# Feed-through terminal for 10 mm² wire

**What and for whom**
- A snap-in DIN rail terminal that joins two copper wires.
- Panel builders wire hundreds of these. They want each wire in with one hand and no tool, including fine strands without ferrules.

**Volume and maker**
- 300,000 a year.
- We make electrical connectors, with presswork, wire forming, machining, plastics and rubber moulding, plating and automated assembly. Die casting, turned parts and printing are bought in.

**Wiring**
- Wires arrive from ducts on both sides of the rail.
- 1.5 to 16 mm², solid or stranded, stripped 18 mm; gauge A6 (5.4 wide × 5.1 high) must enter.
- Insertion: at most 8 N.
- Release: 1.0 × 5.5 mm blade, at most 70 N.
- Hold a pull of 40 N on 1.5 mm², 90 N on 10 mm² and 100 N on 16 mm².
- The fitter sees from the front whether a clamp has closed.

**Electrical, to IEC 60947-7-1**
- 57 A, 1000 V, 8 kV impulse, pollution degree 3.
- 1.2 kA for one second.
- Loss at most 2 W.
- To the rail: 8 mm through air, 12.5 mm over surfaces.
- Plastics V-0; IP20 in a finished row.

**Size**
- At most 11.5 mm of rail, 80 mm long, and 62 mm high with any moving part raised.
- At most 32 g.

**Must fit**
- Rail TH 35 × 7.5, 1 mm lips; a block must come out of a full row.
- Our jumper, from the front: opening 7.8 × 7.4 mm, contact slot 5.5 × 1.6 mm.
- Test probes up to 4 mm, 8 mm marker tags, and an end plate with 2 mm pegs.

The designer's answer:

## What the fitter's hand rules out

Two demands pull against each other: a wire must go in with 8 N, yet stay in against 90 or 100 N. A screw clamp holds well but needs a tool for every wire. A plain push-in spring needs no tool, but the wire has to force it open. A clamp that presses a 10 mm² wire with about 33 N, on a tongue sloped at 36°, asks for 33 × tan 36° = 24 N before friction. Fine strands would buckle.

So the spring is opened beforehand. Each clamp is delivered cocked, and the wire's tip only trips a latch. A button cocks it again. The price is a spring stored under load, whose relaxation must be tested.

## Keeping the spring force inside the metal

The ducts put the wires in the two ends. The shortest conductor between them is a straight bar. It offers no anchor below the wire for a spring that pushes up, so the clamp's full reaction would go into plastic, which creeps. I bend the bar into a U, 21 mm wide and 18.4 mm high, with a roof reaching outward over each wire. The spring's toe hooks into an eye in the upright, its edge presses the wire up against the roof, and the upright stops the wire. The middle stays free for the jumper, which reaches the U's floor.

The detour adds about 31 mm of copper: 0.0175 × 31 / 12.2 = 0.044 mΩ, or 0.14 W at 57 A. That is affordable within 2 W.

## Sharing out the width

The bar should keep the wire's 10 mm² of section past its windows. Strip of 1.3 × 9.4 mm has 12.2 mm². Beside the 1.6 mm wide jumper slot and spring eyes, 7.8 × 1.3 = 10.1 mm² remains; 1 mm strip would leave only 7.8. The roofs narrow to 5.6 mm (7.3 mm²) just before the contact, where the wire already lies alongside.

A chamber 9.55 mm deep and a back wall of 0.65 mm make a block 10.2 mm thick. A closed box would still fit in 11.5 mm, but it needs a second moulding to cover what the next block covers anyway. I choose an open tray. Its live parts can be touched until a neighbour or end plate is fitted. So no row may be live without its end plate, or while a block is out.

## The clamp and its trigger

The spring is 0.6 × 8 mm stainless strip, looped at 2.7 mm centre-line radius. I estimate 31 N at the latch when cocked. The lever to the back of the loop is 20 mm, so 31 × 20 / 0.48 mm³ gives about 1,290 MPa, and somewhat more inside the curve. This calls for hard strip of 1,700 MPa.

Two horns, 6 mm apart, run on either side of the wire's way. They catch under the shoulders of a thin T-shaped leaf, overlapping it by 0.75 mm. The leaf hangs on the spring's own toe, so the latch force stays within the pair. The wire bends the leaf's head inward until the horns slip past. The head then lies flat on the bar's upright, 0.4 mm clear of the horns. The leg swings up about the loop, slanting the way the wire went in, so a pull wedges it tighter.

With the insulation seated in an 8 mm sleeve, the wire stop lies 17.1 mm further in. An 18 mm strip therefore reaches the trigger.

A folded steel cage, 0.3 mm thick, frames each wire entry. Its cheeks, 8.2 mm apart, guide the spring and back the bar's upright against a pull.

## One button to release, reset and signal

A separate release lever and indicator would crowd the front. One sliding button does both jobs. Its legs straddle the roof and stand on the horns: pushed down, they open and re-cock the clamp; after a trip, the horns lift them. The lift is about 2.4 mm on solid 10 mm² wire and 7 mm with no wire.

The metal set sits 0.8 mm to the right of the housing's middle. The left legs therefore stand on the horns' bend and latch later, so the left button can go 0.8 mm below flush and the right one 0.6 mm. Twin barbs on two fingers stop each button at the top. Beads hold it flush while the clamp is cocked.

## Gripping the rail and keeping away from it

Two rigid hooks could not pass over the rail. One hook is fixed and reaches 1.5 mm under its lip; the opposite catch reaches 1.35 mm and hangs on two thin webs. A wedge face on the catch takes up the play. A blade in an outer trough levers the catch free, so the neighbours stay put.

The bar's floor is 10.7 mm above the rail's top. A jumper's tip may go 2 mm lower, leaving 8.7 mm. Sunk fields between ribs lengthen the surface path.

## Processes for 300,000 a year

The housing is moulded in unfilled V-0 polyamide, which suits the flexing catch. The mould opens across the thickness, with one slide for the top openings and one for each wire funnel. This asks for 0.5° draft and no undercuts in the channels. Coring from both faces keeps walls even and mass low.

The buttons are moulded in glass-filled V-0 PA6, for slim legs and fingers that carry load. Slides on the flanks free the barbs and beads.

Bar, cage, spring and leaf are stamped and formed on a multi-slide. The copper and the mild steel are tinned; the steel carries no current. The spring strips need bend radii of at least four times their thickness. No finished component is bought in; strip and resin are.

## Building from the contacts outward

Hang a leaf on each spring's toe and cock the spring. Hook both toes into the bar, then slide a cage over each end until the roof's tip sits in its notch. A nest holds this set while it goes sideways into the housing, loops over their posts. Press the buttons in from the top until they snap. Trip and re-cock each clamp, and test continuity.

## Check against the brief

- **Size:** met. 10.2 mm of rail; 72 mm long, under 75 with the catch levered out; 48.8 mm high, 56 with a button fully raised.
- **Mass:** met, 27 g.
- **Gauge A6:** missed at worst. The opening is nominally 5.2 mm high for a 5.1 mm gauge, and the tolerances of bar, spring and leaf can use up that 0.1 mm. The clamp must open further when cocked, which raises the spring's stress and the forces to trip and release it; whether the strip then sets must be checked.
- **18 mm strip:** met, with the stop at 17.1 mm.
- **Insertion, 8 N:** missed at worst. I estimate 4 to 12 N; a thin wire meeting the leaf at its lowest is the hard case. The latch needs less overlap or friction, with trials to show that a knock still cannot trip it.
- **Release, 70 N:** to be tested at the wider opening; about 60 N estimated with friction at the present 5.2 mm. The slot takes the blade.
- **Wire pull:** to be tested. Plain friction of 0.2 on both faces holds only 2 × 0.2 × 33 = 13 N, so the edge must bite. A 100 N pull on 16 mm² may also set the spring slightly; its stress under that pull must be worked out for the wider opening, and the strip or its shape changed if it yields.
- **Visible state:** met for most wires, missed for stranded 16 mm², which lifts the button only about 0.5 mm. The wider opening must be sized to make that lift plain.
- **Loss, 2 W:** to be tested. With 0.3 mΩ estimated, 57² × 0.0003 = 1.0 W, under the rated 1.82 W.
- **Heating at 57 A, 1.2 kA and 8 kV:** to be tested.
- **Distances to the rail:** met through air, with 8.7 mm from a jumper's tip. Over surfaces, met between blocks: one 2.9 mm deep field adds 5.8 mm, giving 14.5 mm. Along a flat end plate it is missed, at 8.7 mm; the plate needs a rib reaching 2.5 mm into a field, for 8.7 + 2 × 2.5 = 13.7 mm.
- **V-0:** not shown yet. Both resins are V-0 grades, but the rating depends on thickness; their certificates must cover the thinnest walls, such as the housing's 0.65 mm back.
- **IP20:** possible only once the open side is covered. The wire mouths, 8.4 mm wide, then stop the 12.5 mm ball; that the test finger reaches nothing live must be proved on a finished row.
- **Rail, jumper, probe and tags:** met in size. The foot has a 1.15 mm slot for 1 mm lips, the shaft opens 7.8 × 7.4 mm above a 5.5 × 1.6 mm slot in the bar, the test hole guides a 4 mm tip through 4.15 mm, and the grooves are 10.2 mm long for 8 mm tags. The grip on rail and tags needs trials.
- **End plate:** to be tested. Its 2 mm pegs would have no play in sockets that are 2 mm at the mouth and narrow with the draft. So the mouths are 2.05 mm wide: a peg slips in for 0.05 / (2 × tan 0.5°) = 2.9 mm, and a longer one then presses itself firm. Trials on mouldings must show that the plate goes on by hand and stays.

Three weak spots remain in the plastic. A clamp fired empty throws the button up with an estimated 310 N; over four barbs bearing 0.8 × 1 mm each, that is 97 MPa, above the tensile yield of the housing's unfilled resin. A button torn loose could hit an eye, so the barbs need a larger bearing area, sized for the wider opening; this may narrow the roofs. The roots of catch and hook are highly strained. The loop pockets carry part of the clamp force and will creep. All three need cycle and ageing tests on conditioned mouldings, catch and hook also on dry ones, which are more brittle.

The changes to barbs, end plate, opening and latch are not in the model that follows, and all hold up its release.

design.py (build123d, millimetres) builds the pieces and their assembly, and ends with product, the parts list, where each made piece names the folder of its shop programs. Its other words: bodies: what moves as one, the first standing still; joins: how the copies of a body hold; joints: a tree, each at 0 in the pose drawn; after: joints that move first; flexible: thin and springy; stops: copies that meet at the end of a range; followers: pushed along until they touch; order: each copy with the way it comes from, and how far; show: about six seconds of the product at work; stands: false if it is held, hung or bolted down; mounted: what a wall, door or bench holds; limbs: a latch, tab or flap that bends as part of its piece; yearly: how many are made in a year; spec: the ratings, loads, sizes and flows of such a product; tools: tool points with their payload.

FILE: design.py
"""Feed-through rail terminal, 10 mm2, 57 A, 1000 V, with two self-triggering spring clamps, both cocked."""
from math import asin, atan2, cos, degrees, radians, sin, tan

from build123d import *


# Housing; outlines are (x, z) on the open side
LENGTH, HEIGHT, WIDTH = 72, 48.8, 10.2
END, SIDE = LENGTH / 2, WIDTH / 2
DRAFT, RIB, PLAY, SLIDE_PLAY = 0.5, 0.65, 0.1, 0.15
BACK_WALL, WEB, CORE_DEPTH = 0.65, 1.4, 7.5
FIELD_DEPTH, PANEL_DEPTH, RECESS_DEPTH = 2.9, 1.8, 0.4
RAIL_X, RAIL_Z, RAIL_W, RAIL_SLOT = 2.8, 5.9, 35.2, 1.15  # foot for top-hat rail IEC 60715 TH 35 x 7.5; lips of 1 mm only
RAIL_L, RAIL_R, LEDGE_Z = RAIL_X - RAIL_W / 2, RAIL_X + RAIL_W / 2, RAIL_Z - RAIL_SLOT
CATCH, HOOK, HOOK_RELIEF = 1.35, 1.5, 0.2
CATCH_WEDGE = 0.6  # the rail's lip spreads the catch by 0.25 on it and is pressed to the floor
SOCKETS, SOCKET_D = [(-28.8, 40.3), (28.2, 40.7), (-34.35, 14.2)], 2.05
MOUTH_D, MOUTH_W, MOUTH_Z, MOUTH_DEPTH = 12.8, 8.4, 28.8, 3
THROAT_D, THROAT_Z, THROAT_X = 5.7, 30.8, 26.5  # passes gauge A6 of IEC 60947-1
SLEEVE_D, SLEEVE_X = 8, 27.8  # a wire stripped 18 mm trips the leaf before its insulation seats
SHAFT_X, SHAFT_TOP, SHAFT_STEP, SHAFT_END = -2, 37.9, 30.7, 18.65
TEST_X, TEST_D = 8.7, 5.2
PROBE_GUIDE = [(TEST_X, 5, 38), (9.05, 4.2, 36), (9.05, 4.15, 33.5), (10.5, 1.2, 29)]  # x, d, z: leads tips up to 4 mm onto the bar
SHOULDER = [(27.7, HEIGHT), (28.8, 47.6), (28.4, 47.2), (27.8, 47.1), (29.4, 45.5), (28.9, 44.7), (28.25, 44.8),
            (27.9, 44.3), (31.4, 40.7), (31.9, 41.1), (31.9, 41.8), (32.7, 42.2), (34.4, 40.6), (34.5, 41.2),
            (34.9, 41.6), (END, 40.6)]  # groove for 8 mm markers

# Clamps; x runs outward from the bar's middle
BAR_X, BAR_Y, BAR_W = 0.8, -0.3, 9.4
POST, POST_D, RIB_Z = Vector(28.85, 19.2), 3.5, 18.3
BAR_T, BAR_HALF, BAR_LOW, BAR_TOP = 1.3, 10.5, 16.6, 35
BAR_R = 1.05  # inside radius of the bends
ROOF_Z, NECK_Z = BAR_TOP - BAR_T, 32.5
ROOF_WIDTHS = (7.9, 5.6, 3.4)  # the bar keeps 10 mm2 as far as the wire that lies along it
HORN_ROOM = 0.5  # sets the left roof's first step back from the horns' swing
JUMPER_WINDOW = (5.5, 1.6, 0.6)
CAGE_END, CAGE_W, CHEEK_LOW = 25.85, 8.8, 21.1
CHEEK_FOOT = 22.1  # the feet flank the spring's leg even at its lowest
CHAMBER_END = CAGE_END + SLIDE_PLAY
CHEEK_NOSE = 10.4  # once rounded, it backs the bar's upright against a pull on the wire
CAGE_T, CAGE_R, CAGE_SILL, CAGE_WINDOW = 0.3, 0.25, 25, (6.3, 6, 1.5)
CAGE_NOTCH = ROOF_WIDTHS[2] + PLAY
RELIEF_X, RELIEF_Z = CAGE_END - CAGE_R - 1.5 * CAGE_T, CAGE_SILL - 2 * CAGE_T  # parts the cheek's flat foot from the bend
CHEEK = [(CAGE_END, BAR_TOP), (13.65, BAR_TOP), (13.65, 31.9), (CHEEK_NOSE, 31.9), (13.5, CHEEK_LOW), (16.6, CHEEK_LOW),
         (17.75, 24.55), (20.7, 24.55), (24.65, 23.05), (24.65, CHEEK_FOOT), (CAGE_END, CHEEK_FOOT),
         (CAGE_END, RELIEF_Z), (RELIEF_X, RELIEF_Z), (RELIEF_X, CAGE_SILL), (CAGE_END, CAGE_SILL)]

# Clamp spring, by the corners of its centre line
SPRING_T, SPRING_W, LOOP = 0.6, 8, Vector(28.75, 19.4)
BEND_R = 4.5 * SPRING_T  # hard strip takes no sharper peak and no smaller loop
POCKET, POCKET_R, POCKET_ANGLE = LOOP + Vector(-PLAY, PLAY) * 2, 3.35, 26  # room for that loop as it opens
HEEL_ANGLE, TOE_ANGLE, LEG_ANGLE, EAR_ANGLE, TAIL_ANGLE = 23, 27, 2, 46, -40
SOLE_Z, SOLE_L, SHIN_L, RISE_L, TAIL_L = 18.9, 5, 6.1, 1.7, 3.2
TONGUE_ANGLE, FORK_W, EAR_W, WAIST_W, WING_L = 36, 6, 0.9, 4.7, 1.8
OPENING, HORN_X, HORN_R = 5.2, 11.1, 0.2  # cocked, the clamp passes gauge A6 at nominal sizes only
TOE_X, TOE_L, TOE_W, TOE_EYE = 9.7, 1.8, 1.3, (1.6, 1.4, 0.15)  # the support leg hooks into the bar's upright
SPRING_TILT = 15  # the spring's own x axis runs between its legs

# Trigger leaf; its outline is (half width, z)
LEAF_T, LEAF_R, LEAF_LEAN = 0.2, 0.9, 10
LEAF_FOOT, LEAF_ROOT, LEAF_LUG, LEAF_TOP = 17.6, 22.6, 27.7, 32.5
LEAF_EYE = (TOE_EYE[0], 0.85, TOE_EYE[2])  # close on the toe, so that a tripped leaf keeps its height

# Pusher
PUSHER_X, HEAD_L, HEAD_W = 18.4, 14.2, 8.2
HEAD_H, FINGER_ROOT = 11.2, 3
OVERTRAVEL = {-1: 0.8, 1: 0.6}  # by side: the left legs stand on the horns' bend and latch later
BLADE_SLOT, BLADE_DEPTH, BLADE_TAPER = (1.4, 6.8), 1.5, 6  # for a 1.0 x 5.5 blade, ISO 2380
LEG_Y, LEG_T, LEG_X, LEG_L = 3.45, 1.05, -1.55, 6.4
FINGER_X, FINGER_Y, FINGER, BARB = 4.35, 3.4, (1.8, 1.25), (3.9, 1, 2.2)
LEAD_IN, LEAD_IN_H, DETENT = (0.85, 0.7), 5.6, 0.4
BARB_X = FINGER_X - DETENT / 2  # the middle of the finger's slot, so that both barbs bear alike
GATE_SEAT, GATE_POCKET = Pos(-3.1, HEAD_W / 2, -1.8), (2, 0.5, 2)  # sinks the gate's vestige in the sliding flank

FRONT, BACK, TOP = Plane.XZ.offset(SIDE), Plane.XZ.offset(-SIDE), Plane.XY.offset(HEIGHT)


def inward(start, angle, length=None, x=None, z=None):
    """The point reached from start, rising at angle toward the bar's middle, after a length or at an x or z."""
    way = Vector(-cos(radians(angle)), sin(radians(angle)))
    return start + way * (length or ((x - start.X) / way.X if x else (z - start.Y) / way.Y))


def on_circle(centre, radius, angle):
    return centre + Vector(radius, 0).rotate(Axis.Z, angle)


def flipped(points):
    return [(-x, z) for x, z in reversed(points)]


LOOP_START, LOOP_ARC = -90 - HEEL_ANGLE, 180 + HEEL_ANGLE - LEG_ANGLE
HEEL = inward(on_circle(LOOP, BEND_R, LOOP_START), HEEL_ANGLE, z=SOLE_Z)
SOLE = inward(HEEL, 0, SOLE_L)
TOE, UNDER_SOLE = inward(SOLE, TOE_ANGLE, x=TOE_X), inward(SOLE, TOE_ANGLE - 90, SPRING_T / 2)
EYE_Z, LEAF_EYE_Z = (inward(UNDER_SOLE, TOE_ANGLE, x=x).Y + eye[1] / 2 for x, eye in ((BAR_HALF, TOE_EYE), (BAR_HALF + LEAF_T, LEAF_EYE)))
VALLEY = inward(on_circle(LOOP, BEND_R, LOOP_START + LOOP_ARC), LEG_ANGLE, SHIN_L)
EAR_ROOT = inward(VALLEY, EAR_ANGLE, RISE_L)
PEAK, KNEE = (inward(EAR_ROOT, EAR_ANGLE, BEND_R * tan(radians(EAR_ANGLE - a) / 2)) for a in (TAIL_ANGLE, TONGUE_ANGLE))
BITE = inward(inward(KNEE, TONGUE_ANGLE + 90, SPRING_T / 2), TONGUE_ANGLE, z=ROOF_Z - OPENING)
EDGE = inward(BITE, TONGUE_ANGLE - 90, SPRING_T / 2)
WRIST = inward(EDGE, TONGUE_ANGLE, PLAY + BEND_R * tan(radians(TONGUE_ANGLE) / 2))
EAR, TONGUE = [PEAK, inward(PEAK, TAIL_ANGLE, TAIL_L)], [KNEE, WRIST, inward(WRIST, 0, x=HORN_X)]
WAIST_ROOT, WAIST_END = inward(EAR_ROOT, EAR_ANGLE, -SPRING_T), inward(EDGE, TONGUE_ANGLE, -WING_L)
SPRING_SEAT = Pos(LOOP.X, 0, LOOP.Y) * Rot(Y=SPRING_TILT)
LATCH_Z, LEAF_X = WRIST.Y + SPRING_T / 2, BAR_HALF + LEAF_T / 2
LEAF_NECK, LEAF_HEAD, LEAF_SIDE = FORK_W / 2 - 0.5, SPRING_W / 2 - PLAY, CAGE_W / 2 - PLAY / 2
LEAF_OUTLINE = [(1, LEAF_FOOT), (LEAF_HEAD, 22), (LEAF_HEAD, 23.8), (LEAF_NECK, LEAF_LUG - 0.8),
                (LEAF_SIDE, LEAF_LUG - 0.8), (LEAF_SIDE, LEAF_LUG), (LEAF_NECK, LEAF_LUG),  # lugs rest on the cheeks' slanted edges
                (LEAF_NECK, LATCH_Z), (LEAF_HEAD, LATCH_Z), (LEAF_HEAD, 31), (LEAF_NECK, 31.4), (LEAF_NECK, LEAF_TOP)]

# Travel: the cocked spring relaxes until its edge meets the roof, and its horns lift the pusher
POLE = on_circle(LOOP, BEND_R, -SPRING_TILT)  # the back of the loop, between both legs
ARM, LIFT = BITE - POLE, Vector(HORN_X + HORN_R, LATCH_Z - HORN_R) - POLE
SWING = degrees(asin((ROOF_Z - POLE.Y) / ARM.length) - atan2(ARM.Y, -ARM.X))
STROKE = LIFT.rotate(Axis.Z, -SWING).Y - LIFT.Y + 0.4  # the horns unbend too
PUSHER_H, BARB_Z = HEIGHT - LATCH_Z, BAR_TOP - STROKE - HEIGHT
LEG_STEP, BARB_STEP = (PUSHER_X + x - SLIDE_PLAY - PLAY for x in (LEG_X - LEG_L / 2, BARB_X - BARB[0] / 2))
ROOF_STEPS = {-1: (LEG_STEP - HORN_ROOM, BARB_STEP), 1: (LEG_STEP, BARB_STEP)}


def drafted(sketch, plane, depth):
    """Prisms of a sketch that narrow by the mould's draft on their way from the plane."""
    prisms = []
    for face in sketch.faces():
        with BuildPart() as prism:
            with BuildSketch(plane):
                add(face)
            extrude(amount=depth)
            draft(prism.faces() - prism.faces().filter_by(plane), plane, DRAFT if depth > 0 else -DRAFT)
        prisms.append(prism.part)
    return prisms


def strip(line, thickness, width, y=0):
    """Strip metal bent along a centre line."""
    with BuildPart() as bent:
        with BuildSketch(Plane.XZ.offset(-y - width / 2)):
            trace(line, thickness)
        extrude(amount=width)
    return bent.part


def housing_outline():
    with BuildSketch() as outline:
        with BuildLine():
            Polyline((-END, 3.1), (-END, 0), (-14.9, 0))
            ThreePointArc((-14.9, 0), (-13.8, 2.3), (RAIL_L + CATCH, LEDGE_Z))  # lead-in of the rail catch
            ledge = Polyline((RAIL_L + CATCH, LEDGE_Z), (RAIL_L + CATCH_WEDGE, LEDGE_Z), (RAIL_L, LEDGE_Z + CATCH_WEDGE))
            web = ThreePointArc(ledge @ 1, (-14.75, 7.2), (-14.05, 9))
            crown = TangentArc(web @ 1, (-12.85, 8.5), tangent=web % 1)
            ThreePointArc(crown @ 1, (-13.35, 7.1), (-13.5, RAIL_Z))
            seat = Polyline((-13.5, RAIL_Z), (12.6, RAIL_Z), (13, RAIL_Z + HOOK_RELIEF), (RAIL_R, RAIL_Z + HOOK_RELIEF),
                            (RAIL_R, LEDGE_Z + HOOK_RELIEF), (RAIL_R - HOOK, 4.6))
            ThreePointArc(seat @ 1, (19.6, 2), (20.7, 0))  # the fixed hook
            Polyline((20.7, 0), (23, 0), (END, 8), *reversed(SHOULDER), (3.2, HEIGHT), (2.45, 45.6), (2.45, SHAFT_TOP),
                     (-6.35, SHAFT_TOP), (-6.35, 45.8), (-7.7, HEIGHT), *reversed(flipped(SHOULDER)), (-END, 12.55),
                     (-32.5, 12.55), (-32.5, 1.4), (-34.5, 1.4), (-34.5, 2.3), (-34.3, 3.1))
            ThreePointArc((-34.3, 3.1), (-35.15, 3.9), (-END, 3.1))  # lip for the release blade
        make_face()
        beads = SHOULDER[4:12]
        fillet([outline.vertices().sort_by_distance(corner)[0] for corner in beads + flipped(beads)], 0.35)
        fillet(outline.vertices().group_by(Axis.Y)[0], 0.5)
        with BuildLine():  # the window leaves the catch hanging on two webs
            FilletPolyline((-31.7, 12.55), (-16.2, 12.55), (-16.2, 9.75), radius=0.5)
            Line((-16.2, 9.75), (-14.35, 9.75))
            ThreePointArc((-14.35, 9.75), (-15.5, 5.6), (-14.4, 3.1))
            Polyline((-14.4, 3.1), (-15.1, 1.4), (-17.1, 1.4), (-17.1, 2.65), (-31.7, 2.65), (-31.7, 12.55))
        make_face(mode=Mode.SUBTRACT)
        for root, radius in ((-15.1, 1.4), 0.5), ((-17.1, 1.4), 0.3), ((-14.35, 9.75), 0.3), ((RAIL_R, LEDGE_Z), 0.2), ((RAIL_R, RAIL_Z), 0.1):
            fillet(outline.vertices().sort_by_distance(root)[0], radius)  # eases the catch's web and the hook
    return outline.sketch


def loop_pockets(wall=0):
    """The rooms round both spring loops, open toward the bar."""
    low, back, high = (on_circle(POCKET, POCKET_R + wall, angle) for angle in (LOOP_START, 0, 90 - POCKET_ANGLE))
    with BuildSketch() as pockets:
        with BuildLine():
            ThreePointArc(low, back, high)
            Polyline(high, inward(high, POCKET_ANGLE, x=CAGE_END - 1), inward(low, HEEL_ANGLE, z=RIB_Z + 1), low)
        make_face()
        mirror(about=Plane.YZ)
    return Pos(BAR_X, 0) * pockets.sketch


def chamber():
    """The room of the bar, the cages and the springs."""
    low, top, inner, outer = BAR_LOW - PLAY, BAR_TOP + PLAY, BAR_HALF - BAR_T - PLAY, BAR_HALF + LEAF_T + PLAY
    with BuildSketch() as room:
        with BuildLine():
            FilletPolyline((0, low), (outer, low), (outer, RIB_Z), radius=1)  # the rib's end backs the leaf's foot
            Polyline((outer, RIB_Z), (CHAMBER_END, RIB_Z), (CHAMBER_END, top))
            FilletPolyline((CHAMBER_END, top), (inner, top), (inner, 20.75), (0, 20.75), radius=[1.8, 0.5])
            mirror(about=Plane.YZ)
        make_face()
    with BuildSketch() as whole:
        add([Pos(BAR_X, 0) * room.sketch, loop_pockets()])
        fillet([whole.vertices().sort_by_distance((BAR_X + side * CHAMBER_END, CAGE_SILL))[0] for side in (-1, 1)], 1)
        Polygon((-25.9, top), (-25.9, 34.4), (-25, 33.7), (-25, top), align=None)  # corner reliefs
        Polygon((25.5, 35), (BAR_X + CHAMBER_END, 35), (BAR_X + CHAMBER_END, 35.7), (26.3, 35.7), align=None)
        with Locations((SHAFT_X, 0)):
            sump = [(3.9, 14.6), (4.7, 17)]  # takes the jumper's tip
            Polygon(*sump, *flipped(sump), align=None)
            spout = [(3, SHAFT_END), (3.1, 18.35), (3.7, 18.35), (4.4, 21)]
            Polygon(*spout, *flipped(spout), align=None, mode=Mode.SUBTRACT)
        with Locations((BAR_X - POST.X, POST.Y), (BAR_X + POST.X, POST.Y)):
            Circle(POST_D / 2, mode=Mode.SUBTRACT)
    return whole.sketch


def fields():
    """The fields between the ribs, sunk from both sides."""
    edge = END - RIB
    with BuildSketch() as sunk:
        Polygon((-edge, 13.2), (-15.5, 13.2), (-15.5, 10.4), (27.35, 10.4), (27.35, 15.85), (3, 15.85), (2.3, 13.95),
                (-6.25, 13.95), (-6.85, 15.75), (-28, 15.75), (-28, 21.8), (-edge, 21.8), align=None)
        fillet(sunk.vertices().sort_by_distance((-15.5, 13.2))[0], 1.1)
        Polygon((28, 13.2), (edge, 13.2), (edge, 21.8), (28, 21.8), align=None)
        Polygon((28, 3.9), (edge, 8.45), (edge, 12.55), (28, 12.55), align=None)
        Polygon((-12.75, 6.7), (21.1, 6.7), (21.1, 4.35), (19.7, 4.05), (20.2, 2.2), (21.05, RIB), (22.75, RIB), (27.35, 3.5),
                (27.35, 9.7), (-11.4, 9.7), (-12.4, 8.2), align=None)
        for corner, radius in ((-12.4, 8.2), 7), ((20.2, 2.2), 12), ((21.1, 6.7), 0.3), ((21.1, 4.35), 0.3):  # the ribs follow catch and hook
            fillet(sunk.vertices().sort_by_distance(corner)[0], radius)
        Polygon((-9.1, 35.75), (-6.95, 35.75), (-6.95, 45.6), (-8.1, 48.1), (-9.1, 48.1), align=None)
        Polygon((-7.7, 24.6), (-6.35, 24.6), (-6.35, 30.5), (-6.8, SHAFT_STEP), (-6.8, 35.1), (-7.7, 35.1), align=None)
        Polygon((-7.7, 21.4), (-6.35, 21.4), (-6.35, 23.95), (-7.7, 23.95), align=None)
        add(loop_pockets(RIB), mode=Mode.SUBTRACT)
        with Locations(SOCKETS[2]):
            Circle(SOCKET_D / 2 + RIB, mode=Mode.SUBTRACT)
            Rectangle(6, RIB, rotation=40, align=(Align.MIN, Align.CENTER), mode=Mode.SUBTRACT)
    return sunk.sketch


def open_side_hollows():
    with BuildSketch() as deep:
        Polygon((-34.3, 38.3), (-29.8, 38.3), (-27.2, 35.8), (-27.2, 44), (-30.9, 40.1), (-34.3, 40.1), align=None)
        Polygon((27.2, 35.7), (28.5, 36.9), (28.5, 38.3), (34.3, 38.3), (34.3, 40.1), (29.3, 40.1), (29.3, 41.7), (27.2, 44), align=None)
        with Locations(SOCKETS):  # for an end plate's pegs
            Circle(SOCKET_D / 2 + RIB, mode=Mode.SUBTRACT)
            Circle(SOCKET_D / 2)
        Polygon((-24.8, 16.35), (-10.6, 16.35), (-10.6, 17.6), (-21.7, 17.6), align=None)
        Polygon((12.2, 16.55), (25.8, 16.55), (23.3, 17.6), (12.2, 17.6), align=None)
        for left, right in (-31.7, -21.35), (-20.7, -17.75):  # in the catch
            Polygon((left, RIB), (right, RIB), (right, 2), (left, 2), align=None)
    with BuildSketch() as panels:
        Polygon((3.1, 35.75), (10.6, 35.75), (10.6, 48.1), (3.7, 48.1), (3.1, 45.6), align=None)
        Polygon((2.5, 24), (9.3, 24), (9.3, 35.1), (3.1, 35.1), (3.1, SHAFT_STEP), (2.5, SHAFT_STEP), align=None)
        Polygon((2.5, 21.4), (9.3, 21.4), (9.3, 23.35), (2.5, 23.35), align=None)
    with BuildSketch() as recess, Locations((SHAFT_X, 0)):
        half = [(3.2, 19.4), (3.8, 21.2), (3.8, SHAFT_STEP), (4.35, 31), (4.35, SHAFT_TOP - RIB)]
        Polygon(*half, *flipped(half), align=None)
    with BuildSketch() as ledges:  # the cages stand on them
        with Locations([(BAR_X + side * x, z) for side in (-1, 1) for x, z in ((15, CHEEK_LOW), (25, CHEEK_FOOT))]):
            Rectangle(2.6, 1, align=(Align.CENTER, Align.MAX))
    with BuildPart() as room:
        add(drafted(chamber(), FRONT, BACK_WALL - WIDTH))
        add(drafted(ledges.sketch, BACK.offset(BACK_WALL), CAGE_T + PLAY / 2), mode=Mode.SUBTRACT)
    depths = [(fields(), FIELD_DEPTH), (deep.sketch, CORE_DEPTH), (panels.sketch, PANEL_DEPTH), (recess.sketch, RECESS_DEPTH)]
    return [room.part, *[hollow for sketch, depth in depths for hollow in drafted(sketch, FRONT, -depth)]]


def back_hollows():
    with BuildSketch() as cored:
        add(fields())
        add(loop_pockets(WEB), mode=Mode.SUBTRACT)  # the pockets and the fixed hook keep thick walls against a pull on the wire
        Polygon((15, RAIL_Z), (17, 7.7), (22.2, 7.7), (22.2, 0), (15, 0), align=None, mode=Mode.SUBTRACT)
        Polygon((2.5, 21.4), (9.2, 21.4), (9.2, 28.5), (5.3, 34), (5.3, 47.6), (3.7, 47.6), (3.2, 45.6), (3.2, SHAFT_STEP),
                (2.5, SHAFT_STEP), align=None)
    with BuildSketch() as ends:  # under and over the funnels
        gusset = [(26.7, 25), (29.4, 23.7), (26.7, 26.6)]
        with Locations((BAR_X, 0)):
            Polygon(*gusset, align=None)
            Polygon(*flipped(gusset), align=None)
        with Locations((-32.7, 36.8), (32.7, 36.8)):
            Rectangle(5, 1.6)
    return drafted(cored.sketch, BACK, WIDTH - FIELD_DEPTH - WEB) + drafted(ends.sketch, BACK, CORE_DEPTH)


def pusher_head(play=0):
    """The head from above, notched for a key at each end."""
    x, y = HEAD_L / 2, HEAD_W / 2
    half = [(x - 1.1, 1.35), (x, 1.35), (x, y), (-x, y), (-x, 2.6), (1.7 - x, 1.3)]
    with BuildSketch() as head:
        Polygon(*half, *[(a, -b) for a, b in reversed(half)], align=None)
        if play:
            offset(amount=play, kind=Kind.INTERSECTION)
    return head.sketch


def pusher_channel(side):
    """The room in the left (-1) or the right tower."""
    floor, ledge, gap = HEIGHT - HEAD_H - OVERTRAVEL[side], LEG_Y - BARB[1] / 2, FINGER[0] + SLIDE_PLAY + 2 * DETENT
    ramp = FINGER_X - gap / 2 - LEG_X - LEG_L / 2 - 2 * SLIDE_PLAY
    with BuildSketch() as slots:  # for the pusher's legs, fingers and barbs
        with Locations((LEG_X, LEG_Y)):
            Rectangle(LEG_L + 2 * SLIDE_PLAY, LEG_T + 2 * SLIDE_PLAY)
        with Locations((BARB_X, LEG_Y)):
            Rectangle(gap - DETENT, LEG_T + 2 * SLIDE_PLAY)
        with Locations((FINGER_X, ledge)):
            Rectangle(BARB[0] + 1.2, BARB[1] + 3 * SLIDE_PLAY, align=(Align.CENTER, Align.MAX))
        mirror(about=Plane.XZ)
    with BuildPart() as channel:
        add(drafted(pusher_head(SLIDE_PLAY), TOP, floor - HEIGHT))
        with BuildSketch(*[Plane.YZ.offset(FINGER_X + way * (gap + ramp) / 2) for way in (-1, 1)]):
            Polygon((ledge, floor), (SIDE, floor), (SIDE, floor + 5), (ledge, floor + 1), align=None)
            mirror(about=Plane.YZ)
        extrude(amount=ramp / 2, both=True, mode=Mode.SUBTRACT)  # ramps press the barbs inward until they snap under the floor
        add(drafted(slots.sketch, Plane.XY.offset(floor), ROOF_Z - floor))
    return Rot(Z=90 - 90 * side) * Pos(PUSHER_X, 0) * channel.part


def top_hollows():
    with BuildSketch() as mouth, Locations((SHAFT_X, 0)):
        Rectangle(7.8, 7.4)
    with BuildSketch() as shaft, Locations((SHAFT_X, 0)):
        Rectangle(5.8, 6.4)
    with BuildPart() as test:
        for x, d, z in (TEST_X, TEST_D, HEIGHT), *PROBE_GUIDE:
            with BuildSketch(Plane.XY.offset(z)), Locations((x, 0)):
                Circle(d / 2)
        loft(ruled=True)
    return [pusher_channel(-1), pusher_channel(1),
            *drafted(mouth.sketch, Plane.XY.offset(SHAFT_TOP), SHAFT_STEP - SHAFT_TOP),
            *drafted(shaft.sketch, Plane.XY.offset(SHAFT_STEP), RIB_Z - SHAFT_STEP), test.part]


def funnel(side):
    """The wire entry of the left (-1) or the right end."""
    end = END - side * BAR_X
    with BuildSketch() as flats, Locations((0, MOUTH_Z)):
        Rectangle(MOUTH_W, 2 * MOUTH_D)
    rings = [(end, MOUTH_D, MOUTH_Z), (end - MOUTH_DEPTH, MOUTH_D - 0.2, MOUTH_Z), (SLEEVE_X, SLEEVE_D, THROAT_Z),
             (THROAT_X, THROAT_D + 0.1, THROAT_Z), (CAGE_END - 1, THROAT_D, THROAT_Z)]
    with BuildPart() as entry:
        for x, d, z in rings:
            with BuildSketch(Plane.YZ.offset(x)), Locations((0, z)):
                Circle(d / 2)
        loft(ruled=True)
        add(drafted(flats.sketch, Plane.YZ.offset(end), BAR_HALF - end), mode=Mode.INTERSECT)
    return Pos(BAR_X, 0) * Rot(Z=90 - 90 * side) * entry.part


def make_housing():
    hollows = [*open_side_hollows(), *back_hollows(), *top_hollows(), funnel(-1), funnel(1)]
    with BuildPart() as housing:
        add(drafted(housing_outline(), FRONT, -WIDTH))
        add(hollows, mode=Mode.SUBTRACT)
    return housing.part


def bar_line():
    x, low, top = BAR_HALF - BAR_T / 2, BAR_LOW + BAR_T / 2, BAR_TOP - BAR_T / 2
    half = [(x, low), (x, top), (CAGE_END, top)]
    with BuildLine() as line:
        FilletPolyline(*flipped(half), *half, radius=BAR_R + BAR_T / 2)
    return line.wire()


def make_current_bar():
    with BuildPart() as bar:
        add(strip(bar_line(), BAR_T, BAR_W, BAR_Y))
        with BuildSketch(Plane.XY.offset(NECK_Z)), Locations((-BAR_X, 0)):
            Rectangle(LENGTH, WIDTH)
            for left, right, width in zip([*ROOF_STEPS[-1], END], [*ROOF_STEPS[1], END], ROOF_WIDTHS):
                with Locations(((right - left) / 2, 0)):  # the roofs pass between cheeks, legs and barbs
                    Rectangle(left + right, width, mode=Mode.SUBTRACT)
        extrude(amount=BAR_TOP, mode=Mode.SUBTRACT)
        with BuildSketch(Plane.XY.offset(BAR_LOW)), Locations((SHAFT_X - BAR_X, 0)):
            RectangleRounded(*JUMPER_WINDOW)
        extrude(amount=BAR_T, mode=Mode.SUBTRACT)
        with BuildSketch(Plane.YZ), Locations((0, EYE_Z)):
            RectangleRounded(*TOE_EYE)
        extrude(amount=END, both=True, mode=Mode.SUBTRACT)
    return bar.part


def cage_line():
    """Seen from above."""
    x, y = CAGE_END - CAGE_T / 2, (CAGE_W - CAGE_T) / 2
    with BuildLine() as line:
        FilletPolyline((CHEEK_NOSE, -y), (x, -y), (x, y), (CHEEK_NOSE, y), radius=CAGE_R + CAGE_T / 2)
    return line.wire()


def make_cage():
    with BuildPart() as cage:
        with BuildSketch(Plane.XY.offset(CAGE_SILL)):
            trace(cage_line(), CAGE_T)
        extrude(amount=BAR_TOP - CAGE_SILL)
        with BuildSketch(), GridLocations(0, CAGE_W - CAGE_T, 1, 2):  # under the web the spring rises between flat cheeks
            Rectangle(2 * CAGE_END, CAGE_T)
        extrude(amount=CAGE_SILL)
        with BuildSketch(Plane.XZ) as cheek:
            Polygon(*CHEEK, align=None)
            fillet([cheek.vertices().sort_by_distance(corner)[0] for corner in CHEEK[1:-1]], CAGE_R)
        extrude(amount=CAGE_W, both=True, mode=Mode.INTERSECT)
        with BuildSketch(Plane.YZ.offset(CAGE_END)):  # the wire goes through the web
            with Locations((0, THROAT_Z)):
                RectangleRounded(*CAGE_WINDOW)
                Rectangle(CAGE_NOTCH, BAR_TOP, align=(Align.CENTER, Align.MIN))  # the roof's tip centres the cage
        extrude(amount=-CAGE_T, mode=Mode.SUBTRACT)
    return cage.part


def spring_line(end):
    """From the toe of the support leg, round the post, to the end of the tongue or of an ear."""
    with BuildLine() as line:
        FilletPolyline(TOE, SOLE, HEEL, on_circle(LOOP, BEND_R, LOOP_START), radius=BEND_R)
        loop = CenterArc(LOOP, BEND_R, LOOP_START, LOOP_ARC)
        FilletPolyline(loop @ 1, VALLEY, *end, radius=BEND_R)
    return line.wire()


def make_clamp_spring():
    with BuildLine() as waist:
        FilletPolyline(WAIST_ROOT, KNEE, WAIST_END, radius=BEND_R)
    with BuildPart() as spring, Locations(SPRING_SEAT.inverse()):
        add(strip(spring_line(TONGUE), SPRING_T, SPRING_W))
        tip = SPRING_SEAT.inverse() * Pos(HORN_X, 0, LATCH_Z)
        fillet(spring.edges().sort_by_distance(tip.position)[0], HORN_R)  # slides under the pusher's legs
        with Locations(Pos(EDGE.X, 0, EDGE.Y) * Rot(Y=TONGUE_ANGLE)):  # the edge spans the wire's way; two horns run beside it
            Box(6, FORK_W, 6, align=(Align.MAX, Align.CENTER, Align.CENTER), mode=Mode.SUBTRACT)
        for side in -1, 1:
            add(strip(waist.wire(), 2 * SPRING_T, SPRING_W, side * (SPRING_W + WAIST_W) / 2), mode=Mode.SUBTRACT)
            add(strip(spring_line(EAR), SPRING_T, EAR_W, side * (SPRING_W - EAR_W) / 2))  # guides the leg between the cheeks
            with Locations(Pos(TOE.X, side * (SPRING_W + TOE_W) / 2, TOE.Y) * Rot(Y=TOE_ANGLE)):
                Box(2 * TOE_L, SPRING_W, 2, mode=Mode.SUBTRACT)
    return spring.part


def leaf_line():
    root = Vector(LEAF_X, LEAF_ROOT)
    with BuildLine() as line:
        FilletPolyline((LEAF_X, LEAF_FOOT), root, inward(root, 90 + LEAF_LEAN, z=LEAF_TOP), radius=LEAF_R)
    return line.wire()


def make_trigger_leaf():  # its eye hangs on the spring's toe and its shoulders hold the horns, until a wire lays it on the bar
    with BuildPart() as leaf:
        add(strip(leaf_line(), LEAF_T, CAGE_W))
        with BuildSketch(Plane.YZ) as outline:
            Polygon(*LEAF_OUTLINE, *flipped(LEAF_OUTLINE), align=None)
            fillet(outline.vertices(), LEAF_T)
            with Locations((0, LEAF_EYE_Z)):
                RectangleRounded(*LEAF_EYE, mode=Mode.SUBTRACT)
        extrude(amount=END, mode=Mode.INTERSECT)
    return leaf.part


def blade_slot():
    with BuildPart() as slot:
        with BuildSketch():
            Rectangle(*BLADE_SLOT)
        extrude(amount=-BLADE_DEPTH, taper=BLADE_TAPER)
    return slot.part


def make_pusher():
    under = Plane.XY.offset(-HEAD_H)
    flanks = [Plane.XZ.offset(side * LEG_Y) for side in (-1, 1)]
    barb = [(0.4, -BARB[2]), (BARB[0] / 2, -0.5), (BARB[0] / 2, 0)]
    bead = (FINGER[0] + SLIDE_PLAY) / 2 + DETENT
    with BuildSketch() as legs:  # they straddle bar and wire and stand on the horns
        with Locations((LEG_X, LEG_Y)):
            Rectangle(LEG_L, LEG_T)
        with Locations((LEG_X + LEG_L / 2, LEG_Y - LEG_T / 2)):
            Polygon((0, 0), (0, LEAD_IN[1]), (-LEAD_IN[0], 0), align=None, mode=Mode.SUBTRACT)
        mirror(about=Plane.XZ)
    with BuildSketch() as fingers, Locations((FINGER_X, FINGER_Y), (FINGER_X, -FINGER_Y)):
        Rectangle(*FINGER)
    with BuildSketch() as hollows:
        with Locations((LEG_X + LEG_L / 2, 1)):
            Rectangle(HEAD_L, HEAD_W, align=Align.MIN)
        mirror(about=Plane.XZ)
        with Locations((-1.9, 0)):
            RectangleRounded(4.6, 5, 0.8)
    with BuildPart() as pusher:
        add(drafted(pusher_head(), Plane.XY, -HEAD_H))
        add(drafted(hollows.sketch, under, HEAD_H - FINGER_ROOT), mode=Mode.SUBTRACT)
        add(drafted(legs.sketch, under, HEAD_H - PUSHER_H))
        add(drafted(fingers.sketch, Plane.XY.offset(-FINGER_ROOT), FINGER_ROOT + BARB_Z))
        with BuildSketch(Plane.XY.offset(BARB_Z)):  # the fingers lead the wire in, as the legs do
            with Locations((FINGER_X + FINGER[0] / 2, FINGER_Y - FINGER[1] / 2)):
                Polygon((0, 0), (0, LEAD_IN[1]), (-LEAD_IN[0], 0), align=None)
            mirror(about=Plane.XZ)
        extrude(amount=LEAD_IN_H, mode=Mode.SUBTRACT)
        with BuildSketch(*flanks):
            with Locations((BARB_X, BARB_Z)):  # twin barbs: the fingers take the spring's kick in plain tension
                Polygon(*barb, *flipped(barb), align=None)
            with Locations((FINGER_X + bead, BAR_TOP - DETENT - HEIGHT)):  # beads under the channel's floor keep the head flush
                Polygon((0, 0), (-0.8, 0.8), (-0.8, -0.8), align=None)
        extrude(amount=BARB[1] / 2, both=True)
        add(blade_slot(), mode=Mode.SUBTRACT)
        with Locations(GATE_SEAT):
            Box(*GATE_POCKET, align=(Align.CENTER, Align.MAX, Align.CENTER), mode=Mode.SUBTRACT)
    return pusher.part


if __name__ == "__main__":
    cage, spring, leaf, pusher = make_cage(), make_clamp_spring(), make_trigger_leaf(), make_pusher()
    ends = [Rot(Z=180), Rot(Z=0)]
    assembly = Compound(children=[
        Location() * make_housing(),  # Housing-1
        Pos(BAR_X, 0) * make_current_bar(),  # Current bar-1
        *[Pos(BAR_X, 0) * end * cage for end in ends],  # Cage
        *[Pos(BAR_X, 0) * end * SPRING_SEAT * spring for end in ends],  # Clamp spring
        *[Pos(BAR_X, 0) * end * leaf for end in ends],  # Trigger leaf
        *[end * Pos(PUSHER_X, 0, HEIGHT) * pusher for end in ends],  # Pusher
    ])

CLAMPS = [(1, -1), (2, 1)]  # number, side
product = {
    "name": "Feed-through rail terminal with self-triggering spring clamps",
    "yearly": 300000,
    "pieces": {
        "Housing": {"folder": "housing", "material": "PA6 V0", "finish": "#d5cab0 plastic"},
        "Current bar": {"folder": "current_bar", "material": "copper ETP", "finish": "tin"},
        "Cage": {"folder": "cage", "material": "steel DC01", "finish": "tin"},
        # Both springs are of EN 10151 1.4310 +C1700, stress-relieved
        "Clamp spring": {"folder": "clamp_spring", "material": "stainless spring steel 301", "finish": "stainless steel", "flexible": True},
        "Trigger leaf": {"folder": "trigger_leaf", "material": "stainless spring steel 301", "finish": "stainless steel", "flexible": True},
        "Pusher": {"folder": "pusher", "material": "PA6-GF30 V0", "finish": "#4fb068 plastic"},
    },
    "bodies": {"frame": ["Housing-1"], **{f"pusher {n}": [f"Pusher-{n}"] for n, _ in CLAMPS}},
    "joins": [[f"Pusher-{n}", "Housing-1", "snap"] for n, _ in CLAMPS],
    # Its beads keep a pusher flush until the tripped spring lifts it; going down, the horns press the leaf aside by themselves
    "joints": [{"name": f"push {n}", "type": "slide", "on": "frame", "moves": f"pusher {n}", "at": [side * PUSHER_X, 0, HEIGHT - HEAD_H / 2],
                "axis": [0, 0, 1], "range": [-OVERTRAVEL[side], STROKE], "after": {f"trigger {n}": LEAF_LEAN}} for n, side in CLAMPS],
    "limbs": [
        *[{"name": f"clamp {n}", "of": f"Clamp spring-{n}", "box": [[-LOOP.X, -SIDE, 0], [0, SIDE, 10]],
           "at": [BAR_X + side * POLE.X, 0, POLE.Y], "axis": [0, side, 0], "range": [-3, SWING]} for n, side in CLAMPS],
        *[{"name": f"trigger {n}", "of": f"Trigger leaf-{n}", "box": [[0, -SIDE, LEAF_ROOT], [END, SIDE, BAR_TOP]],
           "at": [BAR_X + side * LEAF_X, 0, LEAF_ROOT], "axis": [0, -side, 0], "range": [0, LEAF_LEAN]} for n, side in CLAMPS],
    ],
    "followers": [{"joint": f"clamp {n}", "between": [f"clamp {n}", f"Pusher-{n}"], "toward": 1} for n, _ in CLAMPS],
    "stops": [stop for n, side in CLAMPS for stop in (
        {"joint": f"push {n}", "at": -OVERTRAVEL[side], "between": [f"Pusher-{n}", "Housing-1"]},
        {"joint": f"push {n}", "at": STROKE, "between": [f"Pusher-{n}", "Housing-1"]},
        {"joint": f"trigger {n}", "at": LEAF_LEAN, "between": [f"trigger {n}", "Current bar-1"]})],
    "order": [  # each leaf is hung on its spring's toe while the spring is still open, then the spring is cocked
        *[{"group": f"spring {n}", "steps": [{"put": [f"Clamp spring-{n}"]},
                                             {"put": [f"Trigger leaf-{n}"], "from": [-side * cos(radians(TOE_ANGLE)), 0, sin(radians(TOE_ANGLE))], "travel": 12}]}
          for n, side in CLAMPS],
        {"group": "contacts", "steps": [
            {"put": ["Current bar-1"]},
            *[{"put": [f"@spring {n}"], "path": [[2 * side, 0, -2 * tan(radians(TOE_ANGLE))], [20 * side, 0, 0]]} for n, side in CLAMPS],
            *[{"put": [f"Cage-{n}"], "from": [side, 0, 0], "travel": 24} for n, side in CLAMPS]]},
        {"put": ["Housing-1"]},
        {"put": ["@contacts"], "from": [0, -1, 0], "travel": 12},
        {"put": ["Pusher-1", "Pusher-2"], "from": [0, 0, 1], "travel": 26},
    ],
    "show": [
        *[move for n, _ in CLAMPS for move in ({"move": {f"trigger {n}": LEAF_LEAN}, "seconds": 0.7}, {"move": {f"push {n}": STROKE}, "seconds": 0.4})],
        *[move for n, side in CLAMPS for move in ({"move": {f"push {n}": -OVERTRAVEL[side]}, "seconds": 1.2}, {"move": {f"trigger {n}": 0}, "seconds": 0.4},
                                                  {"move": {f"push {n}": 0}, "seconds": 0.3})],
    ],
    "stands": False,
    "mounted": ["Housing-1"],  # on the rail
    "spec": {"size": [LENGTH, WIDTH, HEIGHT], "grams": 27, "mates": [["Housing-1", "DIN foot"]],
             "volts": 1000, "amps": 57, "hz": 50, "ka": 1.2, "bil_kv": 8, "watts_lost": 1.82,
             "ip": 20,  # only once the next block or an end plate covers the open side
             "work": [{"drive": f"push {n}", "by": "hand", "out": f"clamp {n}", "travel": SWING} for n, _ in CLAMPS],
             # The rated pull of 100 N on a wire, and the 90 N with which it wedges the wire between edge and roof
             "loads": [{"on": "Clamp spring-2", "newtons": 116, "way": [73, 0, -90], "at": [BAR_X + BITE.X, 0, BITE.Y]},
                       {"on": "Current bar-1", "newtons": 100, "way": [27, 0, 90], "at": [BAR_X + BITE.X, 0, ROOF_Z]}],
             "swap": {"pull": [0, 0, 1], "grip": "Housing-1", "release": "rail catch", "live": False, "tools": True}},
}
